**Kick-off: two-handed haptic workstation**

Our crews run virtual-prototype reviews in clients' offices and want their own stations: a seat between two force-feedback arms, each ending in an exoskeleton glove. We need 12 a year.

**Hands**
- Working space for each hand: 300 mm high and 300 mm deep, its middle 500 mm from the arm's root, swept through 120°. That middle must adjust from 900 mm above the floor (seated) to 1,350 mm (standing, seat removed), by one person, with nothing dropping.
- Steady force there: 6.6 N in any direction (0.67 kg payload), six hours a day. Friction felt: under 1 N.
- Arm axes follow at 180°/s. Resolution: 0.1 mm and 0.1°.
- The hand turns 160° about each of three axes. This is measured, not resisted.
- Each fingertip: 12 N against closing. Digits are 16 to 22 mm across.
- A 60 N jerk at the hand leaves no damage.

**Safety**
- Both hands are strapped in, so the user must be able to cut the forces without them. An observer needs a stop to ISO 13850.
- No arm link may reach the user's head.

**Fits with**
- Powered car seat, M8 holes 340 by 638 mm, user up to 110 kg.
- Our data gloves, headsets and control cabinets: 48 V with 5.4 A a channel for the arms, 24 V with 2 A a channel for the fingers.

**Size and site**
- 1,400 by 1,400 mm on the floor, without leads and the observer's table. 150 kg complete.
- Dry offices. Crews repair it on site with hand tools and must not be able to swap plugs.

**Making it**
Our workshop mills, turns, saws, welds, prints and wires. Regular suppliers cast, forge, mould, form plastics, cut and fold sheet, bend tube, cut gears, plate, paint and make circuit boards.

# The design

## What the hand asks of the arm

The working space runs from 350 to 650 mm from the arm's upright axis. Sideways, 6.6 N at 650 mm needs 4.3 N m there. Six hours a day means that the motors' continuous rating counts, not their peak. I size the links for 70 N at the hand, at no more than 0.6 of yield.

## Where things go

| Choice | Taken | Alternative | Why it loses |
|---|---|---|---|
| Arm roots | A column each side of the seat, 215 mm outboard of the arm's axis | One post behind the seat | Lever to each arm is 360 mm, and the backrest is in the way |
| Arm drive | Motor, capstan and rope | Gearbox | 5 arc minutes of backlash is 1.2 mm at 810 mm |
| | | Direct drive | The shoulder's 8.5 N m is 18 times the motor's 0.48 |
| Elbow motor | At the shoulder, with a rod | At the elbow | 0.9 kg at 470 mm adds 4.1 N m: 12.6 against 9.4 available |
| Finger motors | In a box under the shelf | On the hand | Five of 195 g weigh 9.6 N, more than the arm's 6.6 N |

## Links that reach the working space

The upper arm is 470 mm. The gimbal's centre lies 387 mm from the elbow. With the elbow moving from 65° to 175°, reach is about 247 to 810 mm, and the whole working section lies inside it. The base turns 133°: 33° inward, 100° outward.

The upper tube is 19 x 1 mm. Sideways, 70 N x 703 mm / 242 mm³ = 204 MPa at the hub's mouth. That is over 0.6 of yield for 6061, so the tube is 7075.

## Torque, axis by axis

The capstans are 12.5 mm, 25 rope diameters. Drum radii of 60 and 122 mm give ratios of 9.6 and 19.5.

| Axis | Needed, N m | Motor gives, N m |
|---|---|---|
| Base | 6.6 x 0.65 = 4.3 | 0.48 x 9.6 = 4.6 |
| Shoulder | 5.4 weight + 6.6 x 0.47 = 8.5 | 0.48 x 19.5 = 9.4 |
| Elbow | 2.4 weight + 6.6 x 0.387 = 5.0 | 9.4 |

The weight terms are estimates, left after counterweights behind the shoulder, so I allow for 9.3 N m at the shoulder and 5.9 at the elbow. Without the counterweights the shoulder needs about 10.3 N m and fails. Full balance would take some 6.8 kg at 108 mm on each shoulder drum, which the hand would feel as inertia.

Each axis has two 0.5 mm tungsten ropes, set to 40 N. Peak torque gives 0.9 / 0.00625 = 144 N at the capstan, so each rope's legs carry 4 and 76 N, against about 380 at break. The legs leave the capstan in opposite directions, so only their difference pulls it sideways: 144 N at the peak. A bracket therefore carries a bearing at its tip.

The base bearings stand 36 mm apart. With the arm stretched out level they see 70 x 810 / 36 = 1,575 N. With it raised, the hand is some 960 mm from the bearings' middle, and they see about 1,870 N, of a static 3,680.

At 180°/s an arm motor makes about 10 V of back-EMF, from 0.48 N m at 2.9 A. That leaves plenty of the 48 V.

## A wrist that only measures

Three free joints cross near the knuckles, so a force at the hand hardly twists it. Bent 16 mm tubes go round the hand. Each joint has a hollow 10 mm shaft and a 1,000-line encoder. The worst shaft sees 70 N x 230 mm, which is about 315 MPa at its cross hole. It is therefore tempered 420, with a yield of 600 MPa.

## Fingers pulled from a distance

A tendon runs from each fingertip over two cams, through a 1,400 mm sheath, to a spool. The motor gives 0.068 / 0.003175 = 21 N there, so about two fifths may be lost on the way. Each cam frame swivels over its knuckle, so that digits can spread. Open saddles with straps suit digits of different sizes.

## Height, seat and stops

Each shelf rides its column on a self-locking Tr14 x 3 lead screw, then is clamped. It cannot drop while the clamps are slack. Travel is 560 mm.

A three-position pedal must be held half down for the drives to run. When the seat comes out, the pedal's tray moves from the front beam to two nuts on the inside of the right seat rail, under the standing user's foot. The observer has a mushroom button. Either cuts the motor supply, and the contactor in the control cabinet then has to short the arm motors. Fixed stops at the base are set to keep the links outside the head of a user who sits back.

## Pieces, at 12 stations a year

No piece repays a casting die or an injection mould. Sheet, bar and plate carry nearly everything.

| Pieces | Material | Process and what it asks |
|---|---|---|
| Beams, rails, columns, motor angle | 6063-T6 | Sawn profile and angle, drilled |
| Slot bars | C45 steel | Milled, zinc plated |
| Bolt plates, trim weights | S235 | Laser, zinc plated |
| Gussets, base lids, end and column caps, finger links | 6061-T6 | Laser; flat, threads added in a jig |
| Shelf, base, turret plates, drums, hubs, fork, housings, brackets, hand link, cams and their frames, encoder caps, mounting blocks | 6061-T6 | Milled; bores that must run true share a set-up |
| Upper and forearm tubes; elbow block | 7075-T6 | Sawn; milled |
| Elbow rod; yoke and bow tubes; spools | 6061-T6 | Sawn; bent at 75 mm radius; turned |
| Capstans, turret shaft, pins, posts, spacers, round weights | Stainless 303 | Turned |
| Shoulder and gimbal shafts | Stainless 420 | Turned from tempered bar |
| Cable adjusters; glide pins | Brass C360; acetal | Turned |
| Backplates, actuator boxes | 5052-H32 | Laser, bent |
| Pedal tray | S235 | Laser, bent |
| Finger loops, tip rings | PA12 | Printed |
| Drive covers | PETG | Vacuum formed; 4° draft |
| Buffer boards | FR4 | Two-layer board |

Bought: motors, encoders, bearings, ropes, sheaths, lead screws, rod ends, buffers, connectors, seat, pedal and stop button.

## Leads

Seven leads pass through the turret shaft's 14 mm bore, gripped by a grommet. The gimbal's leads are tied outside the tubes, with a loop at each joint. Panel sockets are M12, M16 and M20 and the stop leads' plugs M8, so no kind fits another's place. Within a kind, plugs and sockets are ordered in two key positions: one for the right side and the pedal, the other for the left side and the stop button. The cabinet needs sockets to match. The shoulder's and the elbow's motor leads reach each other's motors, so the elbow's motor and its plugs have the second key too. Bights on the floor pay out the shelf's rise.

## Building and repairing it

Frame first, then shelves and bases. On each base goes the side plate with the shoulder's motor. The upper arm, with both drums and the shoulder's weights, slides into it, and the plate with the elbow's motor closes the other side. The elbow drum's weights, forearm, rod, ropes and covers follow, then the gimbal from the forearm outward, the hands and the boxes. Seat, pedal and the observer's table come last. Every rope has its own adjuster. The base's lid splits, so its ropes can be reached under the turret.

## Verdicts

| Target | Verdict |
|---|---|
| 12 a year | Tooling is no hurdle: the covers' simple forming tool is the only mould. The workshop's hours for 12 stations have to be added up |
| Working space, 120° | Reach met: whole section, 133°. Seated, with the base 87° outward, a hand at 350 mm is about 159 mm from the column, but the gimbal sweeps 221 mm round it. How far the hand can turn there is to be worked out; if under 160°, the column must move. Close to the front beam, the observer's table would stand about 720 mm ahead of the left arm's axis, in the hand's way. The table therefore stands 1,110 mm from that axis, as hand and gimbal sweep 810 + 221 = 1,031 mm. Its stop button's lead runs some 2.5 m to the plug behind the station |
| Height 900 to 1,350 mm, one person | Range met: shoulder axis 886 to 1,446 mm, screw locks itself. Nothing dropping: missed without the seat, as an empty arm sinks |
| 6.6 N steady | To be tested: 7.1 N sideways at 650 mm before friction, which may take at most 0.5 N, or the base drum must grow; the weights are estimates. Motor heat and rope wear at six hours a day need an endurance run |
| Friction under 1 N | To be tested |
| 180°/s | Met: 10 V of 48, or 20 V at the elbow's motor when shoulder and elbow add up |
| 0.1 mm, 0.1° | Met: 0.075 mm at full reach, with one count on each arm axis; 360 / 4,000 = 0.09° on each wrist axis |
| Hand turns 160° | Range met, except perhaps beside the column: 180° on each axis. Not resisted: missed by about 0.3 N m of weight. Balancing the bow alone would hang 0.3 N m / 50 mm = 6 N more on it, and the shoulder would need 8.5 + 6 x 0.47 = 11.3 N m of its 9.4 unless its counterweights grew too; will the buyer accept the 0.3 N m? |
| 12 N at fingertips | To be tested: 21 N at the spool, sheath friction unknown |
| Digits 16 to 22 mm | To be tested on hands; straps meant for 14 to 25 |
| 60 N jerk | To be proof-loaded; sized at 70 N |
| Hands-free stop, ISO 13850 | Pedal and button fitted, to be assessed. Ahead of the front beam the pedal is out of a standing user's reach, so its tray has a second mount between the seat rails. There it takes 130 of the 300 mm and leaves 170 for the other foot; whether a standing user can keep the pedal half down is to be tried |
| Links clear of head | Sitting back: to be tested with users. Leaning forward or standing: missed; the stops must allow less inward swing, which costs reach toward the midline. 13° can go before the 120° suffers; whether that is enough is to be worked out. The model that follows has neither these tighter stops nor the arm rests yet, and both hold up its release |
| Seat, 110 kg | Holes match; frame to be load-tested |
| Gloves, headset, cabinet | Ratings met: 48 V at 5.4 A, 24 V at 2 A. That the cabinet's contactor shorts the arm motors is to be checked |
| 1,400 x 1,400 mm | Met: about 1,245 x 1,250 |
| 150 kg | To be weighed: about 128 kg estimated, of which the observer's table and monitor are 16 |
| Dry offices | Met: no rubbing seals needed |
| Site repair, plugs | Partly met: ropes and covers need only hand tools, but glued joints go back to the workshop, so each crew carries a spare right arm and a spare left one to exchange whole, each with its hand and the actuator box to which its sheaths run. Different kinds of plug can't be swapped. Leads of one kind could be, such as right and left or pedal and stop button, so each has its own key position. The headset's and the monitor's video plugs are still alike; a swap there trades pictures, not forces, but one of the two must become another type. The serial plugs of the two glove interfaces are alike too: a swap there gives each hand the other's finger readings, so one of these leads still needs a different plug |

Trade-offs I accept, except the third and fourth, which stay open:
- A hand meets the midline only at 360 / sin 33° = 661 mm of reach or more. With less than 26° of inward swing, it can't meet it within the arm's 810 mm.
- At 810 mm, steady sideways force falls to 5.7 N.
- With the drives off, an estimated 5 to 9 N rests on each hand, and an empty arm sinks; it is laid on the seat first. For when the seat is removed, each shelf needs a rest that holds the arm and folds out of the working space; its shape and its hinge have to be worked out. The weight on a strapped hand calls for larger counterweights, unless the buyer agrees to it.
- The gimbal is only partly balanced and leaves about 0.3 N m to the hand; the buyer hasn't answered on this yet.
- The last 12° of elbow folding need the wrist turned up.
- Encoders count from power-up, so each axis is first laid against a stop.

design.py (build123d, millimetres) builds the pieces and their assembly, and ends with product, the parts list, where each made piece names the folder of its shop programs. Its other words: bodies: what moves as one, the first standing still; joins: how the copies of a body hold; joints: a tree, each at 0 in the pose drawn; stops: copies that meet at the end of a range; loops: pins that close a linkage; couples: gears, screws, belts and cables; cables: drawn only; order: each copy with the way it comes from, and how far; show: about six seconds of the product at work; beside: lies by the product; carries: the load of its use; yearly: how many are made in a year; spec: the ratings, loads, sizes and flows of such a product; drives: what moves each axis; tools: tool points with their payload. Part 1 of 5:

FILE: design.py
"""Two-handed two capstan-driven force arms with gimbals and finger exoskeletons, on columns beside a seat."""

from collections import defaultdict, namedtuple
from contextlib import contextmanager
from math import acos, atan2, ceil, cos, degrees, hypot, radians, sin, tan

from build123d import *


# Threads and fits
PITCH = {2.5: 0.45, 2.85: 0.635, 3: 0.5, 3.5: 0.794, 4: 0.7, 5: 0.8, 6: 1, 8: 1.25, 12: 1, 16: 1, 20: 1}  # 2.85 is #4-40, 3.5 is #6-32
CORE = {2.5: 2.05, 2.85: 2.25, 3: 2.5, 3.5: 2.7, 4: 3.3, 5: 4.2, 6: 5, 8: 6.8}
CLEAR = {2.5: 2.9, 3: 3.4, 4: 4.5, 5: 5.5, 6: 6.6, 8: 9}
LEAD = 0.4  # lead-in of bores and shaft ends
SLIP = 0.02  # off a shaft that slides into a reamed hole
PRESS = 0.01  # off a bore that a bearing is pressed into; twice that for stop pins and the hubs' cross pins
BOND = 0.1  # on a socket that a tube or a sheath is glued into
DOWEL_D, DOWEL_SLOT = 5, 6  # a dowel beside another dowel, a pilot or a shaft stands in a slot of that length, which takes up the scatter of their distance
JOURNAL_PLAY = 0.03  # off the capstan's journal, which is bonded into its bearing
# Threads that turn or shake (set screws, pivot screws, the weights' screws, the turret's locknut) go in with medium thread-locker.

# Flanged ball bearings: bore, outside, width, flange across, flange thick
F684, F608, F63800, F6900, F6001, F6904 = (4, 9, 4, 10.3, 1), (8, 22, 7, 25, 1.5), (10, 19, 7, 21, 1.5), (10, 22, 6, 25, 1.5), (12, 28, 8, 30.5, 1.5), (20, 37, 9, 40, 2)
CAPSTAN_SEAT, ELBOW_SEAT, GIMBAL_SEAT, WRIST_SEAT, SHOULDER_SEAT, BASE_SEAT = (size[1] - PRESS for size in (F684, F608, F63800, F6900, F6001, F6904))

# Frame: slotted profile 80 x 80, slot 8 on a grid of 40
PROFILE, GRID, SLOT, LIP, SLOT_WIDE, SLOT_DEEP = 80, 20, 8.2, 4.5, 20, 12.5
FOOT_H = 20
BEAM_Z, FRAME_TOP = FOOT_H + PROFILE / 2, FOOT_H + PROFILE
COLUMN_X, COLUMN_Y, COLUMN_TOP, CAP_T, COLUMN_CAP_T = 575, 70, 1205, 3, 5  # the columns stand over 40 clear of the covers' sweep
COLUMN_L, BEAM_L = COLUMN_TOP - COLUMN_CAP_T - FRAME_TOP, 2 * COLUMN_X + PROFILE
RAIL_X, RAIL_L, FOOT_X = 190, 750, 470
FRONT_Y = COLUMN_Y - RAIL_L - PROFILE
DIAGONAL = [(GRID, GRID), (-GRID, -GRID)]
CORES = [*DIAGONAL, (GRID, -GRID), (-GRID, GRID)]
NUT_L, NUT_T = 22, 6.5
BOLT_PLATE, BOLT_PLATE_T = 70, 5  # steel under the through bolts' heads, which would crush the slots' lips
SEAT_BOLTS = [(s * (RAIL_X - GRID), y) for s in (-1, 1) for y in (-700, -62)]

# Shelf and gussets; x runs outward from the middle of the station
SHELF_Z, SHELF_T = 680, 16
SHELF_IN, SHELF_OUT, SHELF_STEP = 270, 605, 440
SHELF_FRONT, SHELF_NOSE, SHELF_BACK = -168, -186, COLUMN_Y + 55
SHELF_WINDOWS = [(-148, 38), (-88, 44)]  # middle, depth
GUSSET_T, GUSSET_TIP, GUSSET_H = 10, 320, 205
GUSSET_Y = PROFILE / 2 + GUSSET_T / 2
BOLT_HIGH, BOLT_LOW = -35, -180
GUSSET_BOLTS = [(COLUMN_X + s * GRID, z) for s in (-1, 1) for z in (BOLT_HIGH, BOLT_LOW)]
GUSSET_SCREWS = (455, 515, 597)
LOWER = 40  # the shelf's travel below its seated height
GLIDE_D, GLIDE_OUT, GLIDES = 8, 4, [(COLUMN_X - GRID, z) for z in (-10, 10 - GUSSET_H)]  # pegs that guide the slack carriage in the column's slot
BAR_PITCH, BAR_TAIL = BOLT_HIGH - BOLT_LOW, 14  # the tail lands on the rest nut before the gusset reaches its screw
# Behind each column hangs a lead screw Tr14 x 3, whose 4.4 degree lead locks itself: it carries the 22 kg carriage while the clamps are slack, and 0.7 N m on its top nut winds it up
LIFT_D, LIFT_LEAD, LIFT_JOURNAL, LIFT_STUB, LIFT_BUSH = 14, 3, 10, 12, (12, 18, 1)  # the bush's outside, flange across and flange thick
LIFT_NUT, LIFT_NUT_Z, LIFT_SCREWS = (50, 28, 30), -107, (-17, 17)  # the block nut's width, depth and height
LIFT_Y = PROFILE / 2 + GUSSET_T + LIFT_NUT[1] / 2
# Enabling pedal in its tray on the front beam, and the operator's stop button
TRAY_X, PEDAL_TRAY, PEDAL_TRAY_T, PEDAL_CHEEK, PEDAL_HEEL, TRAY_BOLTS = -85, (130, 300), 3, 36, 56, (-35, 35)
STAND_Y, STAND_BOLTS = -350, (110, 20)  # for a standing user: the tray's middle between the seat rails, and the screws through its higher cheek
PEDAL_Y, PEDAL_LUG, PEDAL_SCREWS, STOP_SCREWS, STOP_LUG = -85, 3, [(s * 45, 0) for s in (-1, 1)], [(0, s * 44) for s in (-1, 1)], 4

# Arm: X forward, Y to its left, Z up from the shelf
ARM_X, ARM_Y = 360, -80
FOOT_T, FOOT_BACK, FOOT_FRONT = 12, -118, 82
FOOT_BOLTS = [(x, y) for x in (FOOT_BACK + 7, FOOT_FRONT - 7) for y in (-52, 52)]
FOOT_DOWELS = [(FOOT_FRONT - 7, 0), (FOOT_BACK + 7, 0)]
BASE_HALF, BASE_BACK, BASE_TOP, BASE_WALL, BASE_R, ROOM_R, LID_T, LID_SEAM = 66, -104, 80, 3, 10, 26, 4, 0.6
BASE_MID, BASE_L = (BASE_BACK + BASE_HALF) / 2, BASE_HALF - BASE_BACK
BASE_SCREWS = [(x, y) for x in (BASE_BACK + 6.8, BASE_HALF - 6.8) for y in (6.8 - BASE_HALF, BASE_HALF - 6.8)]
DECK_Z, DECK_T, BOSS_Z, BOSS_D = 45, 8, FOOT_T, 46
BOARD_X, BOARD_Z = 42, 39
VENT_D, VENT_Y, VENT_Z = 5, 32, 20
# Each kind of lead has a shell of its own size, so that none fits another's socket
SHELLS, SOCKET_PLAY, SOCKET_Y, SOCKET_Z = {"Stop": 8, "Encoder": 12, "Motor": 16, "Box": 20}, 0.5, 27, 30
SPINDLE_END, SPINDLE_BORE, SPINDLE_NECK, HEAD_D, HEAD_T, HEAD_PILOT, HEAD_CIRCLE = 3, 14, 24, 44, 11, 18, 17
FLOOR_Z, FLOOR_T, FLOOR_HALF, FLOOR_SCREW, FLOOR_DOWEL = 86, 12, 45, 20, 37
SHOULDER_Z = 246
SWEEP, INWARD = 133, 33  # the base's stops leave the links outside the user's head
CLOCKING = SWEEP / 2 - INWARD  # the turret stands so far outward of its drum's middle

MOTOR_D, MOTOR_L, MOTOR_PILOT, MOTOR_CIRCLE, MOTOR_SHAFT, MOTOR_OUT = 54, 78, 22, 15, 8, 20
ENCODER_L, PLUG_D, PLUG_IN, PLUG_OUT = 12, {"Power plug": 9, "Encoder plug": 6}, 6, 9  # the arm motors' rear cap has a large keyed socket for power and a small one for the encoder
MOTOR_RATED, MOTOR_PEAK, ELBOW_PEAK = 0.48, 0.9, 0.65  # N m; the amplifiers set the peaks
# Each axis has two tungsten ropes 8 x 19 side by side, either of which holds it alone. Each is set to 40 N, carries 4 to 76 N at the peak and breaks at about 380
ROPE_D, ROPE_PITCH, ROPE_TURNS, ROPE_GAP, ROPE_PAIR, ROPE_HOLE, CRIMP = 0.5, 0.6, 4, 0.8, 5.4, 1.5, (2.5, 4)
DRUM_T, BASE_DRUM_T, RIM, SPOKE = 16, 14, 8, 6
CAPSTAN_D, DRUM_R, BASE_DRUM_R = 25 * ROPE_D, 122, 60
BASE_RATIO, ARM_RATIO = 2 * BASE_DRUM_R / CAPSTAN_D, 2 * DRUM_R / CAPSTAN_D
MOTOR_DROP, BASE_MOTOR_X = DRUM_R + CAPSTAN_D / 2 + ROPE_GAP, -(BASE_DRUM_R + CAPSTAN_D / 2 + ROPE_GAP)
CAPSTAN_Z, CAPSTAN_SCREW, CAPSTAN_COLLAR, CAPSTAN_THREAD = 2.5, 4, 16, (9.5, 27)  # above the motor's face; the set screw and the rope's right-hand thread above the capstan's end
BLIND_BORE = MOTOR_OUT - CAPSTAN_Z + 0.7
BED_W, BED_DEEP, BED_ANGLE = 0.3, 0.2, 60  # the thread's floor, depth and flanks: the rope lies on all three faces and is not wedged
# A bracket under the motor's screws carries a bearing at the capstan's tip
BRACKET_H, BRACKET_T, BRACKET_D, BRACKET_FLANGE, BRACKET_SPIGOT, BRACKET_LEGS, BRACKET_NOSE = 25, 3, 23, 37, 2.5, 4, 6.5  # last, how far the legs and the end reach toward the drum
BASE_DRUM_Z = FLOOR_Z - HEAD_T - BASE_DRUM_T
STOP_D, STOP_R, STOP_BOSS, DRUM_HUB, WEIGHT_ARM = 8, 30, 14, 39, 22
STOP_SEAT = STOP_D - 2 * PRESS
POST_D, POST_R, POST_SPIGOT, POST_THREAD, POST_FLANGE, DRUM_BUFFER = 12, 50, 7, 16, (22, 3), (18, 18)  # the sectors' end spokes land on a rubber sleeve on a post
SLEEVE_STRETCH, POST_WASHER = 0.4, (8.4, 21, 4)  # the thick washer bridges the spigot's seat
# Each rope leaves the rim over a round horn and runs straight to a lug, with an adjuster at one end and a crimp at the other
HORN_R, ANCHOR_PAST, ANCHOR_RUN, ANCHOR_OFF, LUG_T, LUG_OUT = 10, 15, 28, 12.5, 8, 5  # degrees past the travel; along and across from the horn's centre

# Shoulder, along its axis
HUB_T, HUB_R, SHIM = 22, 13, 1
ELBOW_DRUM_Y = HUB_T / 2 + SHIM + F6001[4] + DRUM_T / 2
SHOULDER_DRUM_Y = -(HUB_T + DRUM_T) / 2
SIDE_IN, SIDE_T, SIDE_R = ELBOW_DRUM_Y + DRUM_T / 2 + 2 * F6001[4] + SHIM, 8, 20
SIDE_OUT = SIDE_IN + SIDE_T
COLLAR_D, FLAT_L, FLAT_DEEP = 15.6, 9, 0.8
HUB_SCREWS, HUB_SINK, HUB_DOWEL, HUB_SOCKET, HUB_L = (13, 33), 8, 23, 44, 70
SHOULDER_RANGE, FOREARM_RANGE = (-10, 95), (-97, 53)  # above level, between each drum's stops
WEIGHT_D, WEIGHT_T, WEIGHT_EDGE, WEIGHT_R, WEIGHT_SINK = 76, 32, 5, 108, (15, 12)
WEIGHT_ANGLE, ELBOW_WEIGHTS = 130, (118, 162)  # from each link's direction
TRIM_T, TRIM_IN, TRIM_FROM, TRIM_LOBES, TRIM_DOWEL = 20, 62, 110, [(146, 148), (120, 188)], 76  # each lobe's radius and end; the short one passes over the capstans
COVER_R, COVER_RIM, COVER_WALL, COVER_BEND, COVER_DRAFT, SPACER_L = 158, 16, 2, 32, 4, 35
COVER_H = SIDE_OUT + SPACER_L + COVER_WALL - COVER_RIM
COVER_SCREWS, COVER_CUT, CUT_CORNER = [(0, -27), (-26, -88), (26, -88)], (50, -100), 10  # the cut-out's half width and top

# Links
UPPER_L, UPPER_D, UPPER_WALL, FOREARM_L, TUBE_D, TUBE_WALL = 470, 19, 1, 200, 16, 1.2
CRANK, TAIL_ANGLE, ROD_D, ROD_BORE, ROD_GAP, BALL_W, SPACER_BORE = 45, 150, 10, 5, 22, 9, 6.1
CRANK_SPACER_D, CRANK_SPACER_L = 12, 2  # the rod runs close beside the elbow drum, to spare its bearings
ROD_Z = CRANK_SPACER_L + (BALL_W + DRUM_T) / 2 - ELBOW_DRUM_Y
TAIL_Z = ROD_Z + BALL_W / 2 + CRANK_SPACER_L
ELBOW_RANGE = (65, 175)  # between the two tubes; at each end a flank of the forearm's tail lands on the buffer in the fork
FORK_H, FORK_W, FORK_EAR, FORK_SLOT, FORK_SOCKET, FORK_L = 23, 32, 14.5, 37, 46, 68
BLOCK_T, BLOCK_SOCKET, BLOCK_L, TAIL_W, TAIL_HEEL, ELBOW_SHIM = 19, 24, 44, 14, 22, 1
ELBOW_BUFFER = (6, 16, 18)  # bore, outside, length
BUFFER_X = -(TAIL_W + ELBOW_BUFFER[1]) / 2 / sin(radians(360 - TAIL_ANGLE - ELBOW_RANGE[1]))
FORK_GAP = BLOCK_T + 2 * ELBOW_SHIM  # here and at the shoulder, the shims are chosen to take up the end play
HUB_PIN_D, UPPER_PIN, TUBE_PIN = 3, 11, 7.5  # cross pins, from the tubes' ends
WRIST_TILT, WRIST_Z, WRIST_SOCKET = 30, 4, 21

# Gimbal joints: z along the axis from the housing's front face, x toward the tube
JOINT_R, WRIST_R, JOINT_L, JOINT_PILOT, PILOT_D, NOSE_L, NOSE_SOCKET = 15, 17, 32, 2, 26, 30, 15
JOINT_GAP, HAND_HUB_T = 2.5, 16
HUB_Z = -JOINT_GAP - BLOCK_T / 2
SHAFT_D, SHAFT_COLLAR, SHAFT_BORE, SHAFT_DRILLED = F6900[0], 12.5, 5, 48
LIMIT_IN, LIMIT_D, LIMIT_SET, GIMBAL_SWEEP = 2.8, 3, 5.5, 180  # the stop pin stands so far inside the housing's rim, and so deep in its hub
HUB_PIN_SEAT, LIMIT_SEAT = HUB_PIN_D - 2 * PRESS, LIMIT_D - 2 * PRESS
YOKE_MID, BOW_MID, HAND_MID = 120, 105, 45  # middle of each range, from the housing's nose: the bow stops short of the yoke, and the hand rolls to palm up
CAP_H, CAP_ROOM, CAP_SCREWS = 18, 16, [(19.5, -6.2), (19.5, 6.2)]
YOKE_OUT, YOKE_DROP, BOW_OUT, BEND_R = 145, 230, 185, 75
BOW_DROP = YOKE_OUT - JOINT_L / 2 + HUB_Z
BALANCE_D, BALANCE_L, BALANCE_R, BALANCE_ARM, BALANCE_THREAD, BALANCE_DROP = 24, 54, 50, 6, 12, 45
LEG, LINK_T, LINK_H, LINK_HOLE, LINK_HOLES = 34, 12, 16, 5, 4
HAND_PITCH, HAND_YAW, HAND_CENTRE = 10, 26, (10, 10, 10)  # the gimbal's centre: ahead of, thumbward of and above the middle of the knuckles

# Hand: X toward the fingers, Y toward the thumb of the right hand, Z out of its back
BACK_Z, BACK_T, BACK_HALF, BACK_TAIL = 16, 3, 50, -88  # the plate ends ahead of the wrist
KNUCKLES = [(0, 34.5, 9), (4, 11.5, 3), (0, -11.5, -3), (-8, -34.5, -10)]  # x, y, splay
SPREADS = [(-7, 15), (-7, 7), (-7, 7), (-14, 7), (-15, 15)]  # each digit's swing from that splay, thumbward; the thumb's is last
TAB_AT, TAB_YAW, TAB_BEND, TAB_W, TAB_L, THUMB_SEAT, THUMB_DIP = (-58.5, 52), 40, 70, 30, 30, (9, 23), 35
MOUNT_X, MOUNT_L, MOUNT_W, MOUNT_T, MOUNT_ROW, MOUNT_STEP, TOE_SCREWS = -72, 34, 30, 8, 10.5, 11.5, (1, 11)
STRAP_T, PALM_STRAP, WRIST_STRAP = 1.5, (-25, 18, 90, 30, BACK_HALF), (-78, 12, 72, 40, 41.5)  # x, its width, the glove's width and depth, the plate's half width
GLOVE_WALL = 0.7
GLOVE = [(-2, 90, 10, -10), (-9, 91, 15, -13), (-14, 90, 16, -14), (-36, 90, 16, -14), (-56, 88, 16, -22), (-71, 72, 16, -24), (-85, 72, 16, -24),
         (-94, 64, 15, -24), (-119, 64, 15, -24), (-124, 74, 20, -29), (-152, 76, 21, -31)]  # x, width, top, bottom

# Finger linkage: x along the hand from the knuckle, y out of its back, z across
FINGER_R, THUMB_R, KNUCKLE, PHALANGES = 10, 11.5, 0.8, [(45, -18), (27, -58), (15, -72)]  # length, slope; the finger bends at its knuckle only
DIGIT_R = [FINGER_R] * 4 + [THUMB_R]
# Open saddles lie on the backs of the digits, and a hook-and-loop strap through each closes on any digit from 14 to 25 across
SADDLE_R, SADDLE_W, SADDLE_WALL, DIGIT_STRAP, DIGIT_STRAP_T = 12, 9, 1.2, 7, 0.8
SADDLE_TOP = FINGER_R + 3 * SADDLE_WALL
LEAF_T, LEAF_GAP, PIVOT_D = 3, 0.2, 4
BUSH_D = 5.5  # seat of a plain bearing 4 x 5.5 x 3
DISC_SPRING = (4.2, 8, 0.2, 0.45)  # bore, outside, thick, free height; its 0.06 N m of drag keeps each linkage where the digit leaves it
CAM_PIVOT, CAM_R, CAM_NOSE, CAM_END, CAM_SPOKES, LINK_L = (20, 24), 48, 4, 96, (24, 80), 48
CAM_CRANK = CAM_R - CAM_NOSE
# A first phalanx of 28 to 52 lies straight with the cam at 65 to 71; one of 45 makes a fist of 90 and 100 degrees at -91
CAM_RANGE, CAM_PIN_R, CAM_BOSS = (-92, 74), 10, 15  # a pin in the slotted boss stops the cam before crank and link line up
FRONT_PIVOT, HOOK_AT, HOOK_R, HOOK_ARC, LOOP_AT = (0, SADDLE_TOP + 4), (20, 27), 17, (-12, 148), 13  # along and above the middle phalanx; the hook stands over the tip's eye
EAR_W, EAR_H, HOOK_EAR, GUARD_R, GUARD_TIP = 2.4, 2.9, 15, CAM_R + 6, 62  # a pair of ears on each cam and a screw across the guard's tip keep a slack tendon in its groove
FRAME_T, FRAME_FOOT, FOOT_SPAN, SPREAD_PIN_R, ANCHOR_TILT, ANCHOR_BACK = 3 * LEAF_T + 2 * LEAF_GAP, 3.1, (-20, 9), 14, 10, 44
CAM_RELIEF, CAM_RELIEF_R = 1, CAM_R + 3.5  # the cam runs on the boss alone: out to its ears the cheek stands back, so that the rim passes however it leans on its pivot
GROOVE_W, GROOVE_DEEP, GROOVE_RUNOUT, SHEATH_D, TENDON_HOLE, GUIDE_L, TIP_AT, TIP_EYE = 1, 0.8, 6, 3.2, 1.5, 5, 7, SADDLE_TOP + 2.4
SHEATH_L, SLEEVE_D, SLEEVE_L, SLEEVE_IN = 1400, 4.2, 18, 7  # the sheaths' length lets the hand go 1150 from its box; their ends are bonded in
GLOVE_LEAD_L = 1750  # the glove's lead stays slack in every pose of arm and gimbal
HOOK_GROOVE = (HOOK_R, HOOK_ARC[0] - 8, HOOK_ARC[1] + 8, HOOK_AT)  # radius, from, to, centre
CAM_NOSES = [tuple(CAM_CRANK * part(radians(angle)) for part in (cos, sin)) for angle in (0, CAM_END)]
CAM_GROOVES = [(CAM_NOSE, -75, 0, CAM_NOSES[0]), (CAM_R, 0, CAM_END, (0, 0)), (CAM_NOSE, CAM_END, CAM_END + 75, CAM_NOSES[1])]  # along the rim, and round both of its ends

# Actuator box: x across, y down, z back from its front face
BOX_W, BOX_H, BOX_D, BOX_T, BOX_X, BOX_Y = 145, 205, 65, 2, 525, -180
BOX_BOLTS, BOX_BOLT_Z, LID_FLANGE, LID_SCREWS, LID_GAP = (-58, 58), 32, 20, (-70, 70), 0.2
CLINCH = {3: (4.2, 6.3, 1.5), 5: (6.4, 8.7, 2)}  # self-clinching nuts: hole, body, height
LAMP_AT, LAMP_HOLE, BOX_SOCKET = (-38, -78), 5.2, (10, 32)
ANGLE_X, ANGLE_LEGS, ANGLE_T, ANGLE_L, ANGLE_SCREWS = 32, (30, 40), 4, 186, (-84, 84)
TENDON_MOTOR_D, TENDON_MOTOR_L, TENDON_PILOT, TENDON_CIRCLE, TENDON_SHAFT, TENDON_Z = 26, 68, 13, 9.5, 4, 24
TENDON_ROWS = [32 * k for k in range(-2, 3)]
SPOOL_D, TENDON_D, SPOOL_X, SPOOL_COLLAR, SPOOL_CORE, SPOOL_TURNS, OUTLET_X = 6, 0.35, 4.5, 6, 8, 7, 14.5
ADJUSTER_THREAD, ADJUSTER_HEAD, ADJUSTER_AF, ADJUSTER_OUT, FERRULE = 12, 6, 7, 4.5, 3.5
ADJUSTER_SPAN = (-1.2, -ADJUSTER_THREAD)  # M4
BOARD_L, BOARD_W, BOARD_T, BOARD_HOLES, BOX_BOARD_X, STANDOFF_L = 84, 36, 1.6, (-24, 24), -20, 8
INTERFACE, INTERFACE_X, INTERFACE_SCREWS = (80, 116, 26), 20, (-65, 65)

# Leads
SIGNAL_D, POWER_D, LIGHT_POWER_D, TRUNK_D = 1.8, 3.5, 2.5, 4
INPUTS, OUTPUT, LAMP_PLUG = [(12 * k - 30, -11) for k in range(6)], (0, 12), (-34, 11)  # on the buffer board
# A grommet grips all seven leads in the turret shaft's top; they twist in its bore, leave through a bush, and are tied to the bearings' boss
BORE_POWER, BORE_ENCODERS, BORE_GIMBAL = (-2.6, 2.2), (1.2, 4.2), 3.6  # x, and y to either side
GROMMET, LEAD_BUSH, BOSS_TIE_Z, BOSS_POWER = (10, 2), (12, 8, 1.5), 17, (76, 88)  # length and flange; bore, length and flange; the power leads' angles on the boss
MAST_X, MAST_D, MAST_L, MAST_TIES, CLIP_X, CLIP_FOOT = 40, 8, 90, (34, 82), 23, 7.2  # the gimbal's leads go from a clip on the shoulder hub down a mast, clear of the weights
HUB_LOOP = (1, 29)  # between clip and mast they hang in a loop that turns so far ahead of and under the shoulder's axis, and is still slack on the upper stop
BIGHT_X, BIGHT_Y, BIGHT_SPAN, BIGHT_BEND = {"right": -800, "left": 175}, 268, 475, 45  # the leads to the controller lie in a bight on the floor, which pays out the shelf's rise

POSE = {"right": (19, 57, -29, 128, 124, 94, (0, 2, 8, 16, -12)), "left": (28, 54, -29, 115, 122, 104, (10, 10, 8, 6, -12))}
FINGERS = ("index", "middle", "ring", "little", "thumb")

X, Y, Z = Vector(1, 0, 0), Vector(0, 1, 0), Vector(0, 0, 1)
UP, DOWN = (Align.CENTER, Align.CENTER, Align.MIN), (Align.CENTER, Align.CENTER, Align.MAX)
UPRIGHT = Rot(90, 0, 0)  # stands a plate up in the arm's plane


def polar(r, angle):
    return Vector(r * cos(radians(angle)), r * sin(radians(angle)))


def on(point, way=Z, x=None):
    """A place at point with its z along way."""
    return Location(Plane(Vector(point), x_dir=x, z_dir=way))


def face_at(z, points, way=Z):
    return [on((*tuple(p)[:2], z), way) for p in points]


def hole(spots, d, depth, point=False):
    """Holes that go in against each spot's z; point: they end in the drill's cone."""
    with Locations(*spots):
        Cylinder(d / 2, depth, align=DOWN, mode=Mode.SUBTRACT)
        if point:
            with Locations((0, 0, -depth)):
                Cone(0, d / 2, d / 2 / tan(radians(59)), align=DOWN, mode=Mode.SUBTRACT)


def tapped(spots, d, depth):
    """Blind threads, drilled three pitches deeper."""
    hole(spots, d, depth)
    hole(spots, CORE[d], depth + 3 * PITCH[d], point=True)


def lead_in(spots, d):
    with Locations(*spots):
        Cone(d / 2 - LEAD, d / 2 + LEAD, 2 * LEAD, align=DOWN, mode=Mode.SUBTRACT)


def seat(d, z0, z1, at=(0, 0)):
    """A through bore with a lead-in at both ends."""
    hole(face_at(z1, [at]), d, z1 - z0)
    lead_in(face_at(z1, [at]) + face_at(z0, [at], -Z), d)


def dowel_slot(z, at, depth, turn=0):
    """For a dowel that only clocks the piece; the slot lies at that angle to x."""
    with BuildSketch(Plane.XY.offset(z)) as slot:
        with Locations(at):
            SlotOverall(DOWEL_SLOT, DOWEL_D + SLIP, rotation=turn)
    extrude(slot.sketch, -depth, mode=Mode.SUBTRACT)


def dowel_pair(z, fixed, free, depth):
    """For two dowels that lie in line along x: a reamed hole, and a slot along that line."""
    hole(face_at(z, [fixed]), DOWEL_D, depth)
    dowel_slot(z, free, depth)


def socket(spot, d, depth):
    hole([spot], d + BOND, depth, point=True)
    lead_in([spot], d + BOND)


def turned(*outline):
    """Revolves (diameter, z) corners about Z."""
    with BuildSketch(Plane.XZ) as half:
        Polygon(*[(d / 2, z) for d, z in outline], align=None)
    revolve(half.sketch, Axis.Z)


def bar(a, b, width, mode=Mode.ADD):
    a, b = Vector(a), Vector(b)
    with Locations((a + b) / 2):
        SlotCenterToCenter((b - a).length, width, rotation=degrees(atan2((b - a).Y, (b - a).X)), mode=mode)


def band(r0, r1, start, end, at=(0, 0), mode=Mode.ADD):
    """A piece of a ring."""
    mid, c = (start + end) / 2, Vector(at)
    outer, inner = (Edge.make_three_point_arc(*(c + polar(r, a) for a in (start, mid, end))) for r in (r1, r0))
    add(Face(Wire([outer, Edge.make_line(outer @ 1, inner @ 1), inner, Edge.make_line(inner @ 0, outer @ 0)])), mode=mode)


def arc_slot(r, middle, sweep, pin, play=0.2):
    """The slot in which a pin at radius r has that sweep."""
    half = sweep / 2 - degrees(play / 2 / r)
    band(r - (pin + play) / 2, r + (pin + play) / 2, middle - half, middle + half, mode=Mode.SUBTRACT)
    with Locations(polar(r, middle - half), polar(r, middle + half)):
        Circle((pin + play) / 2, mode=Mode.SUBTRACT)


def slot_face(r, middle, sweep, pin, play=0.2):
    with BuildSketch() as rest:
        Circle(r + pin)
        arc_slot(r, middle, sweep, pin, play)
    return Face(rest.face().inner_wires()[0])


def corners(sketch, inner=True):
    """The sketch's inside corners, or its outside ones."""
    face, found = sketch.face(), []
    for v in face.vertices():
        filled = sum(face.is_inside(Vector(v) + polar(0.1, a)) for a in range(5, 360, 15))
        if filled > 13 if inner else filled < 11:
            found.append(v)
    return found


def flange(edge, out, angle, width, length, t):
    """Bends a flange up (down, if angle is negative) from the middle of an edge of a sheet that lies on z = 0; inside radius t."""
    up = 1 if angle > 0 else -1
    with BuildSketch(Plane(Vector(edge), x_dir=out, z_dir=out.cross(Z))) as side:
        centre, end = Vector(0, 2 * t if up > 0 else -t), angle - 90 * up
        band(t, 2 * t, -90 * up, end, centre)
        with Locations(Pos(centre + polar(1.5 * t, end)) * Rot(0, 0, angle)):
            Rectangle(length, t, align=(Align.MIN, Align.CENTER))
    extrude(side.sketch, width / 2, both=True)


# ---------------------------------------------------------------- Frame

def profile_section():
    with BuildSketch() as section:
        half = PROFILE / 2
        RectangleRounded(PROFILE, PROFILE, 4)
        slot = [(half, SLOT / 2), (half - LIP, SLOT / 2), (half - LIP, SLOT_WIDE / 2), (half - LIP - 2, SLOT_WIDE / 2), (half - SLOT_DEEP, SLOT / 2)]
        void = [(0, 13), (13, 13), (25.5, 13), (32, 7), (37, 7)]
        with PolarLocations(0, 4):
            with Locations((0, GRID), (0, -GRID)):
                Polygon(*slot, *[(x, -y) for x, y in reversed(slot)], align=None, mode=Mode.SUBTRACT)
            Polygon(*[(x, -y) for x, y in void], *reversed(void), align=None, mode=Mode.SUBTRACT)
        with Locations(*CORES):
            Circle(CORE[8] / 2, mode=Mode.SUBTRACT)
    return section.sketch


def profile(length, bottom, top):
    """A length of profile along z, with the given cores tapped M8 at each end."""
    extrude(profile_section(), length)
    hole(face_at(0, bottom, -Z) + face_at(length, top), 8, 22)


def beam(columns):
    with BuildPart() as part:
        profile(BEAM_L, DIAGONAL, DIAGONAL)
        middle = BEAM_L / 2
        hole([on((PROFILE / 2, -dz, middle + s * RAIL_X + dx), X) for s in (-1, 1) for dx, dz in DIAGONAL], CLEAR[8], PROFILE)
        if columns:
            hole([on((dy, PROFILE / 2, middle + s * COLUMN_X + dx), Y) for s in (-1, 1) for dx, dy in CORES], CLEAR[8], PROFILE)
    return part.part


def make_rear_beam():
    return beam(columns=True)


def make_front_beam():
    return beam(columns=False)


def make_seat_rail():
    with BuildPart() as part:
        profile(RAIL_L, DIAGONAL, DIAGONAL)
    return part.part


def make_column():
    with BuildPart() as part:
        profile(COLUMN_L, CORES, DIAGONAL)
    return part.part


def make_end_cap():
    with BuildPart() as part:
        with BuildSketch():
            RectangleRounded(PROFILE, PROFILE, 4)
            with Locations(*DIAGONAL):
                Circle(CLEAR[8] / 2, mode=Mode.SUBTRACT)
        extrude(amount=CAP_T)
    return part.part


def make_column_cap():
    """Its tail carries the lead screw, and is the shelf's upper stop."""
    with BuildPart() as part:
        with BuildSketch() as plan:
            RectangleRounded(PROFILE, PROFILE, 4)
            bar((0, 0), (0, LIFT_Y), 32)
            fillet(corners(plan), 4)
            with Locations(*DIAGONAL):
                Circle(CLEAR[8] / 2, mode=Mode.SUBTRACT)
        extrude(amount=COLUMN_CAP_T)
        hole(face_at(COLUMN_CAP_T, [(0, LIFT_Y)]), LIFT_BUSH[0], COLUMN_CAP_T)
    return part.part


PEDAL_FLOOR = (PEDAL_TRAY[0] - 4 * PEDAL_TRAY_T, PEDAL_TRAY[1] - 4 * PEDAL_TRAY_T)
PEDAL_WALLS = [((0, PEDAL_FLOOR[1] / 2), Y, 90)] + [((s * PEDAL_FLOOR[0] / 2, 0), X * s, 90) for s in (-1, 1)]


def make_pedal_tray():
    """Its heel is bolted to the front beam or, for a standing user, its higher cheek to the right seat rail; the cheeks lead the shoe onto the pedal."""
    with BuildPart() as part:
        Box(*PEDAL_FLOOR, PEDAL_TRAY_T, align=UP)
        for wall, width, height in zip(PEDAL_WALLS, (*PEDAL_FLOOR, PEDAL_FLOOR[1]), (PEDAL_HEEL, PEDAL_HEEL, PEDAL_CHEEK)):
            flange(*wall, width, height - 2 * PEDAL_TRAY_T, PEDAL_TRAY_T)
        hole([on((x, PEDAL_TRAY[1] / 2, BEAM_Z - GRID), Y) for x in TRAY_BOLTS], CLEAR[8], PEDAL_TRAY_T)
        hole([on((-PEDAL_TRAY[0] / 2, y, BEAM_Z - GRID), -X) for y in STAND_BOLTS], CLEAR[8], PEDAL_TRAY_T)
        hole(face_at(PEDAL_TRAY_T, [(x, PEDAL_Y + y) for x, y in PEDAL_SCREWS]), 4, PEDAL_TRAY_T)
    return part.part


def make_bolt_plate():
    with BuildPart() as part:
        with BuildSketch():
            RectangleRounded(BOLT_PLATE, BOLT_PLATE, 4)
            with Locations(*CORES):
                Circle(CLEAR[8] / 2, mode=Mode.SUBTRACT)
        extrude(amount=BOLT_PLATE_T)
    return part.part


def slot_filler(length, holes):
    """The section that slides in a slot 8; it bears on the underside of the lips at z = 0."""
    half = [(9.5, 0), (9.5, -2), (5.3, -2), (5.3, -NUT_T)]
    with BuildPart() as part:
        with BuildSketch(Plane.YZ):
            Polygon(*[(-y, z) for y, z in half], *reversed(half), align=None)
        extrude(amount=length / 2, both=True)
        hole(face_at(0, [(x, 0) for x in holes]), 8, NUT_T)
    return part.part


def make_slot_bar():
    return slot_filler(BAR_PITCH + NUT_L + BAR_TAIL, [(BAR_TAIL + s * BAR_PITCH) / 2 for s in (-1, 1)])


def make_glide_pin():
    """Driven in flush with the gusset's outer face."""
    with BuildPart() as part:
        weight(GLIDE_D + 0.08, GUSSET_T + GLIDE_OUT, 0.5)
    return part.part


def make_shelf():
    """The same either way up, so that one piece serves both sides."""
    notch, gap = COLUMN_X - PROFILE / 2 - 1, PROFILE / 2 + 0.5
    under_arm = lambda points: [(ARM_X + y, ARM_Y - x) for x, y in points]
    with BuildPart() as part:
        with BuildSketch() as plan:
            Polygon((SHELF_IN, SHELF_FRONT), (SHELF_STEP, SHELF_FRONT), (SHELF_STEP, SHELF_NOSE), (SHELF_OUT, SHELF_NOSE), (SHELF_OUT, COLUMN_Y - gap), (notch - 6, COLUMN_Y - gap),
                    (notch - 6, COLUMN_Y + gap), (SHELF_OUT, COLUMN_Y + gap), (SHELF_OUT, SHELF_BACK), (SHELF_IN, SHELF_BACK), align=None)
            for y, depth in SHELF_WINDOWS:
                with Locations((BOX_X, y)):
                    Rectangle(90, depth, mode=Mode.SUBTRACT)
            fillet(corners(plan), 6.5)
            fillet(corners(plan, inner=False), 3)
            bar(*under_arm([(BASE_MOTOR_X, -20), (BASE_MOTOR_X, 20)]), MOTOR_D + 4, Mode.SUBTRACT)  # for the base motor and its leads
            with Locations(*under_arm([(BOARD_X + BOARD_W / 2 + 4, 0)])):  # for the leads' loop, and the base's board comes out this way
                RectangleRounded(BOARD_L + 10, BOARD_X + BOARD_W, 6.5, align=(Align.CENTER, Align.MIN), mode=Mode.SUBTRACT)
        extrude(amount=SHELF_T / 2, both=True)
        top = SHELF_T / 2
        hole(face_at(top, under_arm(FOOT_BOLTS)), 6, SHELF_T)
        hole(face_at(top, under_arm(FOOT_DOWELS)), DOWEL_D, SHELF_T)
        hole(face_at(top, [(x, COLUMN_Y + s * GUSSET_Y) for x in GUSSET_SCREWS for s in (-1, 1)] + [(BOX_X + x, BOX_Y + BOX_BOLT_Z) for x in BOX_BOLTS]), CLEAR[5], SHELF_T)
    return part.part


def make_gusset():
    with BuildPart() as part:
        with BuildSketch() as side:
            Polygon((GUSSET_TIP, 0), (GUSSET_TIP, -8), (COLUMN_X - PROFILE / 2, -GUSSET_H), (SHELF_OUT, -GUSSET_H), (SHELF_OUT, 0), align=None)
            fillet(side.vertices(), 2)
            with Locations(*GUSSET_BOLTS):
                Circle(CLEAR[8] / 2, mode=Mode.SUBTRACT)
        extrude(amount=GUSSET_T / 2, both=True)
        tapped([on((x, 0, 0), Y) for x in GUSSET_SCREWS], 5, 12)
        hole(face_at(GUSSET_T / 2, GLIDES), GLIDE_D, GUSSET_T)
        hole(face_at(GUSSET_T / 2, [(COLUMN_X + x, LIFT_NUT_Z) for x in LIFT_SCREWS]), 5, GUSSET_T)  # for the lead screw's nut
    return part.part


# ---------------------------------------------------------------- Base and turret

def motor_screws(at=(0, 0), toward_drum=0):
    """The three of the motor's four that a key reaches past the drum's rim."""
    return [Vector(at) + polar(MOTOR_CIRCLE, toward_drum + 90 * k) for k in (1, 2, 3)]


SIDE_MOTOR_SCREWS = motor_screws((0, -MOTOR_DROP), 90)
SIDE_DOWELS = [(s * FLOOR_DOWEL, FLOOR_Z + FLOOR_T / 2 - SHOULDER_Z) for s in (-1, 1)]


def on_head(angles, turn=0):
    return [polar(HEAD_CIRCLE, angle + turn) for angle in angles]


HEAD_DOWEL, FLOOR_SCREWS, DRUM_SCREWS = [0], (45, 135, 225, 315), (90, 180, 270)
BASE_SOCKETS = {"Encoder": -1, "Motor": 1}


def make_foot_plate():
    with BuildPart() as part:
        with BuildSketch():
            with Locations(((FOOT_BACK + FOOT_FRONT) / 2, 0)):
                RectangleRounded(FOOT_FRONT - FOOT_BACK, 2 * BASE_HALF, 4)
            with Locations((BASE_MID, 0)):
                RectangleRounded(BASE_L - 2 * BASE_WALL, 2 * (BASE_HALF - BASE_WALL), ROOM_R + 4, mode=Mode.SUBTRACT)
        extrude(amount=FOOT_T)
        hole(face_at(FOOT_T, FOOT_BOLTS), CLEAR[6], FOOT_T)
        dowel_pair(FOOT_T, *FOOT_DOWELS, FOOT_T)
        hole(face_at(FOOT_T, BASE_SCREWS), CLEAR[4], FOOT_T)
        hole(face_at(0, BASE_SCREWS, -Z), 8, 4.5)
    return part.part


def make_base_housing():
    deck_top, boss_top = DECK_Z + DECK_T, BASE_DRUM_Z - 2
    with BuildPart() as part:
        with BuildSketch(Plane.XY.offset(FOOT_T)):
            with Locations((BASE_MID, 0)):
                RectangleRounded(BASE_L, 2 * BASE_HALF, BASE_R)
        extrude(amount=BASE_TOP - FOOT_T)
        for z, height in ((FOOT_T, DECK_Z - FOOT_T), (deck_top, BASE_TOP - deck_top)):
            with BuildSketch(Plane.XY.offset(z)):
                with Locations((BASE_MID, 0)):
                    RectangleRounded(BASE_L - 2 * BASE_WALL, 2 * (BASE_HALF - BASE_WALL), ROOM_R)
            extrude(amount=height, mode=Mode.SUBTRACT)
        with Locations((0, 0, DECK_Z)):
            Cylinder(BOSS_D / 2, DECK_Z - BOSS_Z, align=DOWN)
            with Locations(*[(BOARD_X, y) for y in BOARD_HOLES]):
                Cylinder(3.5, DECK_Z - BOARD_Z, align=DOWN)
        with Locations((STOP_R, 0, deck_top)):
            Cylinder(STOP_BOSS / 2, boss_top - deck_top, align=UP)
        seat(BASE_SEAT, BOSS_Z, deck_top)
        seat(MOTOR_PILOT, DECK_Z, deck_top, (BASE_MOTOR_X, 0))
        hole(face_at(deck_top, motor_screws((BASE_MOTOR_X, 0))), CLEAR[3], DECK_T)
        hole(face_at(boss_top, [(STOP_R, 0)]), STOP_SEAT, boss_top - DECK_Z)
        tapped(face_at(BOARD_Z, [(BOARD_X, y) for y in BOARD_HOLES], -Z), 3, 7.5)
        tapped(face_at(BASE_TOP, BASE_SCREWS) + face_at(FOOT_T, BASE_SCREWS, -Z), 4, 10)
        for kind, s in BASE_SOCKETS.items():
            hole([on((BASE_BACK, s * SOCKET_Y, SOCKET_Z), -X)], SHELLS[kind] + SOCKET_PLAY, BASE_WALL)
        hole([on((BASE_HALF, s * VENT_Y, VENT_Z), X) for s in (-1, 1)], VENT_D, BASE_WALL)
    return part.part


def make_base_lid():
    """One half, so that the lid comes off sideways from under the turret; turned over, it is the other half."""
    with BuildPart() as part:
        with BuildSketch():
            with Locations((BASE_MID, 0)):
                RectangleRounded(BASE_L, 2 * BASE_HALF, BASE_R)
            with Locations((0, LID_SEAM / 2)):
                Rectangle(2 * BASE_L, BASE_L, align=(Align.CENTER, Align.MAX), mode=Mode.SUBTRACT)
            Circle(HEAD_D / 2 + 1, mode=Mode.SUBTRACT)
            with Locations(*BASE_SCREWS):
                Circle(CLEAR[4] / 2, mode=Mode.SUBTRACT)
        extrude(amount=LID_T)
    return part.part


SPINDLE_THREAD = (SPINDLE_END, BOSS_Z - F6904[4] - 1)  # M20 x 1 for the locknut


def make_turret_shaft():
    d, shoulder, head, relief = F6904[0], DECK_Z + DECK_T + F6904[4], FLOOR_Z - HEAD_T, SPINDLE_THREAD[1]
    neck, pilot, top = SPINDLE_NECK - SLIP, HEAD_PILOT - SLIP, FLOOR_Z + FLOOR_T
    with BuildPart() as part:
        turned((SPINDLE_BORE + 1, SPINDLE_END), (d - 1.6, SPINDLE_END), (d, SPINDLE_END + 0.8), (d, relief), (d - 1.6, relief), (d - 1.6, relief + 2), (d, relief + 2), (d, shoulder),
               (neck - 2 * LEAD, shoulder), (neck, shoulder + LEAD), (neck, head), (HEAD_D - 2 * LEAD, head), (HEAD_D, head + LEAD), (HEAD_D, FLOOR_Z - LEAD), (HEAD_D - 2 * LEAD, FLOOR_Z),
               (pilot, FLOOR_Z), (pilot, top - LEAD), (pilot - 2 * LEAD, top), (SPINDLE_BORE + 1, top), (SPINDLE_BORE, top - 0.5), (SPINDLE_BORE, SPINDLE_END + 0.5))
        hole(face_at(FLOOR_Z, on_head(FLOOR_SCREWS + DRUM_SCREWS)), 4, HEAD_T)
        hole(face_at(FLOOR_Z, on_head(HEAD_DOWEL)), DOWEL_D, HEAD_T)
    return part.part


# Each drum's radius, the middle of its rim, half the angle to its horns, and how far the rope turns round them;
# last, the offset from mid-thickness of each pair of rope ends, which takes up the four turns and their walk along the capstan's right-hand thread
Drum = namedtuple("Drum", "r middle half turn shift")
BASE_DRUM = Drum(BASE_DRUM_R, 180, SWEEP / 2 + ANCHOR_PAST, 35, 2.5)
SHOULDER_DRUM, ELBOW_DRUM = (Drum(DRUM_R, -90 - (low + high) / 2, (high - low) / 2 + ANCHOR_PAST, 90, 3.6) for low, high in (SHOULDER_RANGE, FOREARM_RANGE))


def horn(drum, s):
    """At the rim's anticlockwise (1) or clockwise (-1) end: the horn's centre, and the angle at which the rope leaves it."""
    return polar(drum.r - HORN_R, drum.middle + s * drum.half), drum.middle + s * (drum.half + drum.turn)


def anchor(drum, s, lane):
    """Where the upper (1) or lower (-1) rope's end goes into its lug; z points back to the horn."""
    centre, angle = horn(drum, s)
    along = polar(1, angle + s * 90)
    return on(centre + polar(ANCHOR_OFF, angle) + along * ANCHOR_RUN + Z * (lane * ROPE_PAIR / 2 - s * drum.shift), -along, Z)


def anchors(drum, crimped=False):
    """In each lug, the rope that lies nearer to mid-thickness has the adjuster."""
    return [anchor(drum, s, -s if crimped else s) for s in (-1, 1)]


def anchor_holes(drum):
    hole(anchors(drum), 4, LUG_T)
    hole(anchors(drum, crimped=True), ROPE_HOLE, LUG_T)


def rim_with_ends(drum, rim, end_spoke, lug_reach):
    """The rim, with an end spoke, a horn and a lug at each end."""
    band(drum.r - rim, drum.r, drum.middle - drum.half, drum.middle + drum.half)
    for s in (-1, 1):
        centre, angle = horn(drum, s)
        bar((0, 0), centre, end_spoke)
        with Locations(centre):
            Circle(HORN_R)
        with Locations(Pos(centre) * Rot(0, 0, angle) * Pos(ANCHOR_OFF + LUG_OUT, s * (ANCHOR_RUN + LUG_T / 2))):
            Rectangle(lug_reach, LUG_T, align=(Align.MAX, Align.CENTER))


def make_base_drum():
    top = BASE_DRUM_T / 2
    with BuildPart() as part:
        with BuildSketch() as plan:
            Circle(DRUM_HUB + 1)
            rim_with_ends(BASE_DRUM, HORN_R, 2 * HORN_R, 26)
            for angle in (150, 210):
                bar((0, 0), polar(BASE_DRUM_R - RIM / 2, angle), SPOKE)
            fillet(corners(plan), 3.5)
            arc_slot(STOP_R, 0, SWEEP, STOP_D)
        extrude(amount=top, both=True)
        seat(SPINDLE_NECK, -top, top)
        hole(face_at(top, on_head(DRUM_SCREWS)), CLEAR[4], BASE_DRUM_T)
        dowel_slot(top, *on_head(HEAD_DOWEL), BASE_DRUM_T)
        anchor_holes(BASE_DRUM)
    return part.part


def rope_bed():
    """One turn of the capstan's thread."""
    floor, high = CAPSTAN_D / 2 - BED_DEEP, BED_DEEP + 0.03
    half = [(floor, BED_W / 2), (floor + high, BED_W / 2 + high * tan(radians(BED_ANGLE / 2)))]
    with BuildPart() as turn:
        with BuildLine() as path:
            Helix(ROPE_PITCH, ROPE_PITCH, floor)
        with BuildSketch(Plane.XZ):
            Polygon(*[(r, -z) for r, z in half], *reversed(half), align=None)
        sweep(path=path.line, is_frenet=True)
    return turn.part


def make_capstan(threaded=True):
    """The motor's shaft reaches under the ropes, and the journal at the tip runs in the bracket."""
    (start, end), d, root, journal = CAPSTAN_THREAD, CAPSTAN_D, CAPSTAN_D - 1.4, F684[0] - JOURNAL_PLAY
    tip, bed = SIDE_T + BRACKET_H + F684[4] - CAPSTAN_Z, rope_bed()
    with BuildPart() as part:
        turned((0, 0), (CAPSTAN_COLLAR - 2 * LEAD, 0), (CAPSTAN_COLLAR, LEAD), (CAPSTAN_COLLAR, start - 1.5), (root, start - 1.5), (root, start), (d, start), (d, end - 0.7), (root, end),
               (journal, end), (journal, tip - LEAD), (journal - 2 * LEAD, tip), (0, tip))
        hole([on((CAPSTAN_COLLAR / 2, 0, CAPSTAN_SCREW), X)], 3, CAPSTAN_COLLAR / 2)
        hole([on((0, 0, 0), -Z)], MOTOR_SHAFT, BLIND_BORE, point=True)
        lead_in([on((0, 0, 0), -Z)], MOTOR_SHAFT)
        if threaded:
            with Locations(*[(0, 0, start + (k - 1) * ROPE_PITCH) for k in range(ceil((end - start) / ROPE_PITCH) + 1)]):
                add(bed, mode=Mode.SUBTRACT)
    return part.part

def make_capstan_bracket():
    """Half a cup, open toward the drum at x; its spigot sits in the motor's pilot bore, and its flange on the plate at z = 0."""
    roof = BRACKET_H - BRACKET_T
    with BuildPart() as part:
        Cylinder(BRACKET_FLANGE / 2, BRACKET_T, align=UP)
        Cylinder(BRACKET_D / 2, BRACKET_H, align=UP)
        Cylinder((MOTOR_PILOT - SLIP) / 2, BRACKET_SPIGOT, align=DOWN)
        hole([on((0, 0, -BRACKET_SPIGOT), -Z)], CAPSTAN_COLLAR + 1, BRACKET_SPIGOT + roof)
        for x, top in ((BRACKET_LEGS, roof), (BRACKET_NOSE, BRACKET_H)):
            with Locations((x, 0, top)):
                Box(BRACKET_FLANGE, BRACKET_FLANGE, 2 * BRACKET_H, align=(Align.MIN, Align.CENTER, Align.MAX), mode=Mode.SUBTRACT)
        hole([on((0, 0, BRACKET_H))], CAPSTAN_SEAT, BRACKET_T)
        lead_in([on((0, 0, BRACKET_H))], CAPSTAN_SEAT)
        hole(face_at(BRACKET_T, motor_screws()), CLEAR[3], BRACKET_T)
    return part.part


def make_turret_floor():
    """Clocked for the right arm; turned over, it serves the left."""
    with BuildPart() as part:
        Box(2 * FLOOR_HALF, 2 * SIDE_IN, FLOOR_T, align=UP)
        seat(HEAD_PILOT, 0, FLOOR_T)
        hole(face_at(FLOOR_T, on_head(FLOOR_SCREWS, CLOCKING)), CLEAR[4], FLOOR_T)
        dowel_slot(FLOOR_T, *on_head(HEAD_DOWEL, CLOCKING), FLOOR_T, CLOCKING)
        hole(face_at(FLOOR_T, [(MAST_X, 0)]), 4, FLOOR_T)
        for s in (-1, 1):
            tapped([on((x, s * SIDE_IN, FLOOR_T / 2), Y * s) for x in (-FLOOR_SCREW, FLOOR_SCREW)], 5, 10)
            hole([on((x, s * SIDE_IN, FLOOR_T / 2), Y * s) for x in (-FLOOR_DOWEL, FLOOR_DOWEL)], DOWEL_D, 14, point=True)
    return part.part


def make_side_plate():
    bottom, top = FLOOR_Z - SHOULDER_Z, SIDE_T / 2
    joint = bottom + FLOOR_T / 2
    lean = degrees(atan2(FLOOR_HALF - SIDE_R, -bottom - FLOOR_T))
    touch = polar(SIDE_R, lean)
    with BuildPart() as part:
        with BuildSketch() as side:
            with BuildLine():
                ThreePointArc(touch, (0, SIDE_R), (-touch.X, touch.Y))
                Polyline((-touch.X, touch.Y), (-FLOOR_HALF, bottom + FLOOR_T), (-FLOOR_HALF, bottom), (FLOOR_HALF, bottom), (FLOOR_HALF, bottom + FLOOR_T), touch)
            make_face()
            Polygon((-19, -101), (19, -101), (14, -68), (-14, -68), align=None, mode=Mode.SUBTRACT)
            fillet(corners(side), 5.5)
        extrude(amount=top, both=True)
        seat(SHOULDER_SEAT, -top, top)
        seat(MOTOR_PILOT, -top, top, (0, -MOTOR_DROP))
        hole(face_at(top, SIDE_MOTOR_SCREWS), CLEAR[3], SIDE_T)
        hole(face_at(top, [(-FLOOR_SCREW, joint), (FLOOR_SCREW, joint)]), CLEAR[5], SIDE_T)
        dowel_pair(top, *SIDE_DOWELS, SIDE_T)
        seat(POST_D, -top, top, (0, -POST_R))
        hole(face_at(top, COVER_SCREWS), 4, SIDE_T)
    return part.part


def make_stop_post():
    """Its flange lies on the side plate's inner face at z = 0, and a screw from outside draws it down."""
    spigot, stem, (flange_d, flange_t) = POST_D - SLIP, POST_D + SLEEVE_STRETCH, POST_FLANGE
    end = flange_t + DRUM_BUFFER[1]
    with BuildPart() as part:
        turned((0, -POST_SPIGOT), (spigot - 2 * LEAD, -POST_SPIGOT), (spigot, LEAD - POST_SPIGOT), (spigot, 0), (flange_d, 0), (flange_d, flange_t), (stem, flange_t),
               (stem, end - LEAD), (stem - 2 * LEAD, end), (0, end))
        tapped([on((0, 0, -POST_SPIGOT), -Z)], 8, POST_THREAD)
    return part.part


# ---------------------------------------------------------------- Shoulder and links

def make_shoulder_shaft():
    d, end, collar = F6001[0], SIDE_OUT - 1, SIDE_IN - F6001[4]
    drum = DRUM_T / 2 - SHOULDER_DRUM_Y
    with BuildPart() as part:
        turned((0, -end), (d - 2 * LEAD, -end), (d, LEAD - end), (d, drum), (COLLAR_D, drum), (COLLAR_D, collar), (d, collar), (d, end - LEAD), (d - 2 * LEAD, end), (0, end))
        with Locations((FLAT_DEEP - d / 2, 0, 0)):
            Box(2, d, FLAT_L, align=(Align.MAX, Align.CENTER, Align.CENTER), mode=Mode.SUBTRACT)  # flat for the set screw
    return part.part


HUB_CLIP = Pos(0, -HUB_R) * Rot(0, 0, degrees(atan2(HUB_R - FORK_H / 2, HUB_SOCKET))) * on((CLIP_X, 0, 0), -Y, X)  # on the hub's underside


def make_shoulder_hub():
    top = HUB_T / 2
    with BuildPart() as part:
        with BuildSketch():
            Circle(HUB_R)
            Polygon((0, -HUB_R), (HUB_SOCKET, -FORK_H / 2), (HUB_L, -FORK_H / 2), (HUB_L, FORK_H / 2), (HUB_SOCKET, FORK_H / 2), (0, HUB_R), align=None)
        extrude(amount=top, both=True)
        seat(F6001[0], -top, top)
        hole(face_at(top, [(x, 0) for x in HUB_SCREWS]), 4, HUB_T)
        hole(face_at(top, [(HUB_DOWEL, 0)]), DOWEL_D, HUB_T)
        hole([on((-HUB_R, 0, 0), -X)], 4, HUB_R)
        socket(on((HUB_L, 0, 0), X), UPPER_D, HUB_L - HUB_SOCKET)
        hole([on((HUB_SOCKET + UPPER_PIN, FORK_H / 2, 0), Y)], 3, FORK_H)
        tapped([HUB_CLIP * Pos(0, -CLIP_FOOT)], 3, 5)
    return part.part


def sector_drum(drum, spokes, arms):
    """A spoked sector with a hub, a window for the stop post, and an arm at each of those angles for a counterweight."""
    first, last, bridge = drum.middle - drum.half, drum.middle + drum.half, POST_R + DRUM_BUFFER[0] / 2 + 1
    with BuildSketch() as side:
        Circle(DRUM_HUB)
        rim_with_ends(drum, RIM, RIM, ANCHOR_OFF + LUG_OUT)
        band(bridge, bridge + SPOKE, first, last)
        for k in range(1, spokes - 1):
            bar(*(polar(r, first + 2 * drum.half * k / (spokes - 1)) for r in (bridge + SPOKE * 0.6, drum.r - RIM / 2)), SPOKE)
        for arm in arms:
            bar((0, 0), polar(WEIGHT_R, arm), WEIGHT_ARM)
        band(DRUM_HUB - 1, POST_R + 2, arms[0], 360 + first)  # web from the arms to the first spoke
        fillet(corners(side), 3.5)
    extrude(side.sketch, DRUM_T / 2, both=True)
    anchor_holes(drum)


def make_shoulder_drum():
    top = DRUM_T / 2
    with BuildPart() as part:
        sector_drum(SHOULDER_DRUM, 4, [WEIGHT_ANGLE])
        seat(F6001[0], -top, top)
        hole(face_at(top, [(x, 0) for x in HUB_SCREWS]), CLEAR[4], DRUM_T)
        hole(face_at(top, [(x, 0) for x in HUB_SCREWS]), 8, HUB_SINK)
        dowel_slot(top, (HUB_DOWEL, 0), DRUM_T)
        hole(face_at(top, [polar(TRIM_DOWEL, WEIGHT_ANGLE)]), DOWEL_D, DRUM_T)
        hole(face_at(top, [polar(WEIGHT_R, WEIGHT_ANGLE)]), CLEAR[8], DRUM_T)
    return part.part


def make_elbow_drum():
    top = DRUM_T / 2
    with BuildPart() as part:
        sector_drum(ELBOW_DRUM, 5, ELBOW_WEIGHTS)
        seat(SHOULDER_SEAT, -top, top)
        hole(face_at(top, [polar(CRANK, TAIL_ANGLE)]), 6, DRUM_T)
        hole(face_at(top, [polar(WEIGHT_R, angle) for angle in ELBOW_WEIGHTS]), 8, DRUM_T)
    return part.part


def weight(d, length, edge):
    Cylinder(d / 2, length, align=UP)
    chamfer(edges().filter_by(GeomType.CIRCLE), edge)


def make_counterweight():
    with BuildPart() as part:
        Cylinder(WEIGHT_D / 2, WEIGHT_T, align=UP)
        for rim, edge in ((0, 1.5), (-1, WEIGHT_EDGE)):  # the outer edge is cut back from the cover's bend
            chamfer(edges().filter_by(GeomType.CIRCLE).sort_by(Axis.Z)[rim], edge)
        hole([on((0, 0, WEIGHT_T))], CLEAR[8], WEIGHT_T)
        hole([on((0, 0, WEIGHT_T))], *WEIGHT_SINK)
    return part.part


def make_trim_weight():
    """Lies between the two drums, opposite the upper arm and outside the crank's circle."""
    with BuildPart() as part:
        with BuildSketch() as side:
            for r, end in TRIM_LOBES:
                band(TRIM_IN, r, TRIM_FROM, end)
            fillet(corners(side) + corners(side, inner=False), 8)
        extrude(amount=TRIM_T)
        hole(face_at(TRIM_T, [polar(WEIGHT_R, WEIGHT_ANGLE)]), 8, TRIM_T)
        hole(face_at(TRIM_T, [polar(TRIM_DOWEL, WEIGHT_ANGLE)]), DOWEL_D, TRIM_T)
    return part.part


def make_cable_adjuster():
    """A hollow M4 screw with a hexagon head, in which a sheath's end is bonded or a rope's crimp turns freely; unscrewing it tensions the rope."""
    relief, end = ADJUSTER_SPAN
    with BuildPart() as part:
        hexagon_bar(ADJUSTER_AF, ADJUSTER_HEAD)
        with Locations((0, 0, ADJUSTER_HEAD)):
            Cone(ADJUSTER_AF / 2 - 0.1 + ADJUSTER_HEAD, ADJUSTER_AF / 2 - 0.1, ADJUSTER_HEAD, align=DOWN, mode=Mode.INTERSECT)
        turned((0, end), (3, end), (4, end + 0.5), (4, relief), (3, relief), (3, 0), (0, 0))
        hole([on((0, 0, ADJUSTER_HEAD))], SHEATH_D + BOND, FERRULE, point=True)
        hole([on((0, 0, ADJUSTER_HEAD))], TENDON_HOLE, ADJUSTER_HEAD + ADJUSTER_THREAD)
        lead_in([on((0, 0, end), -Z)], TENDON_HOLE)
    return part.part
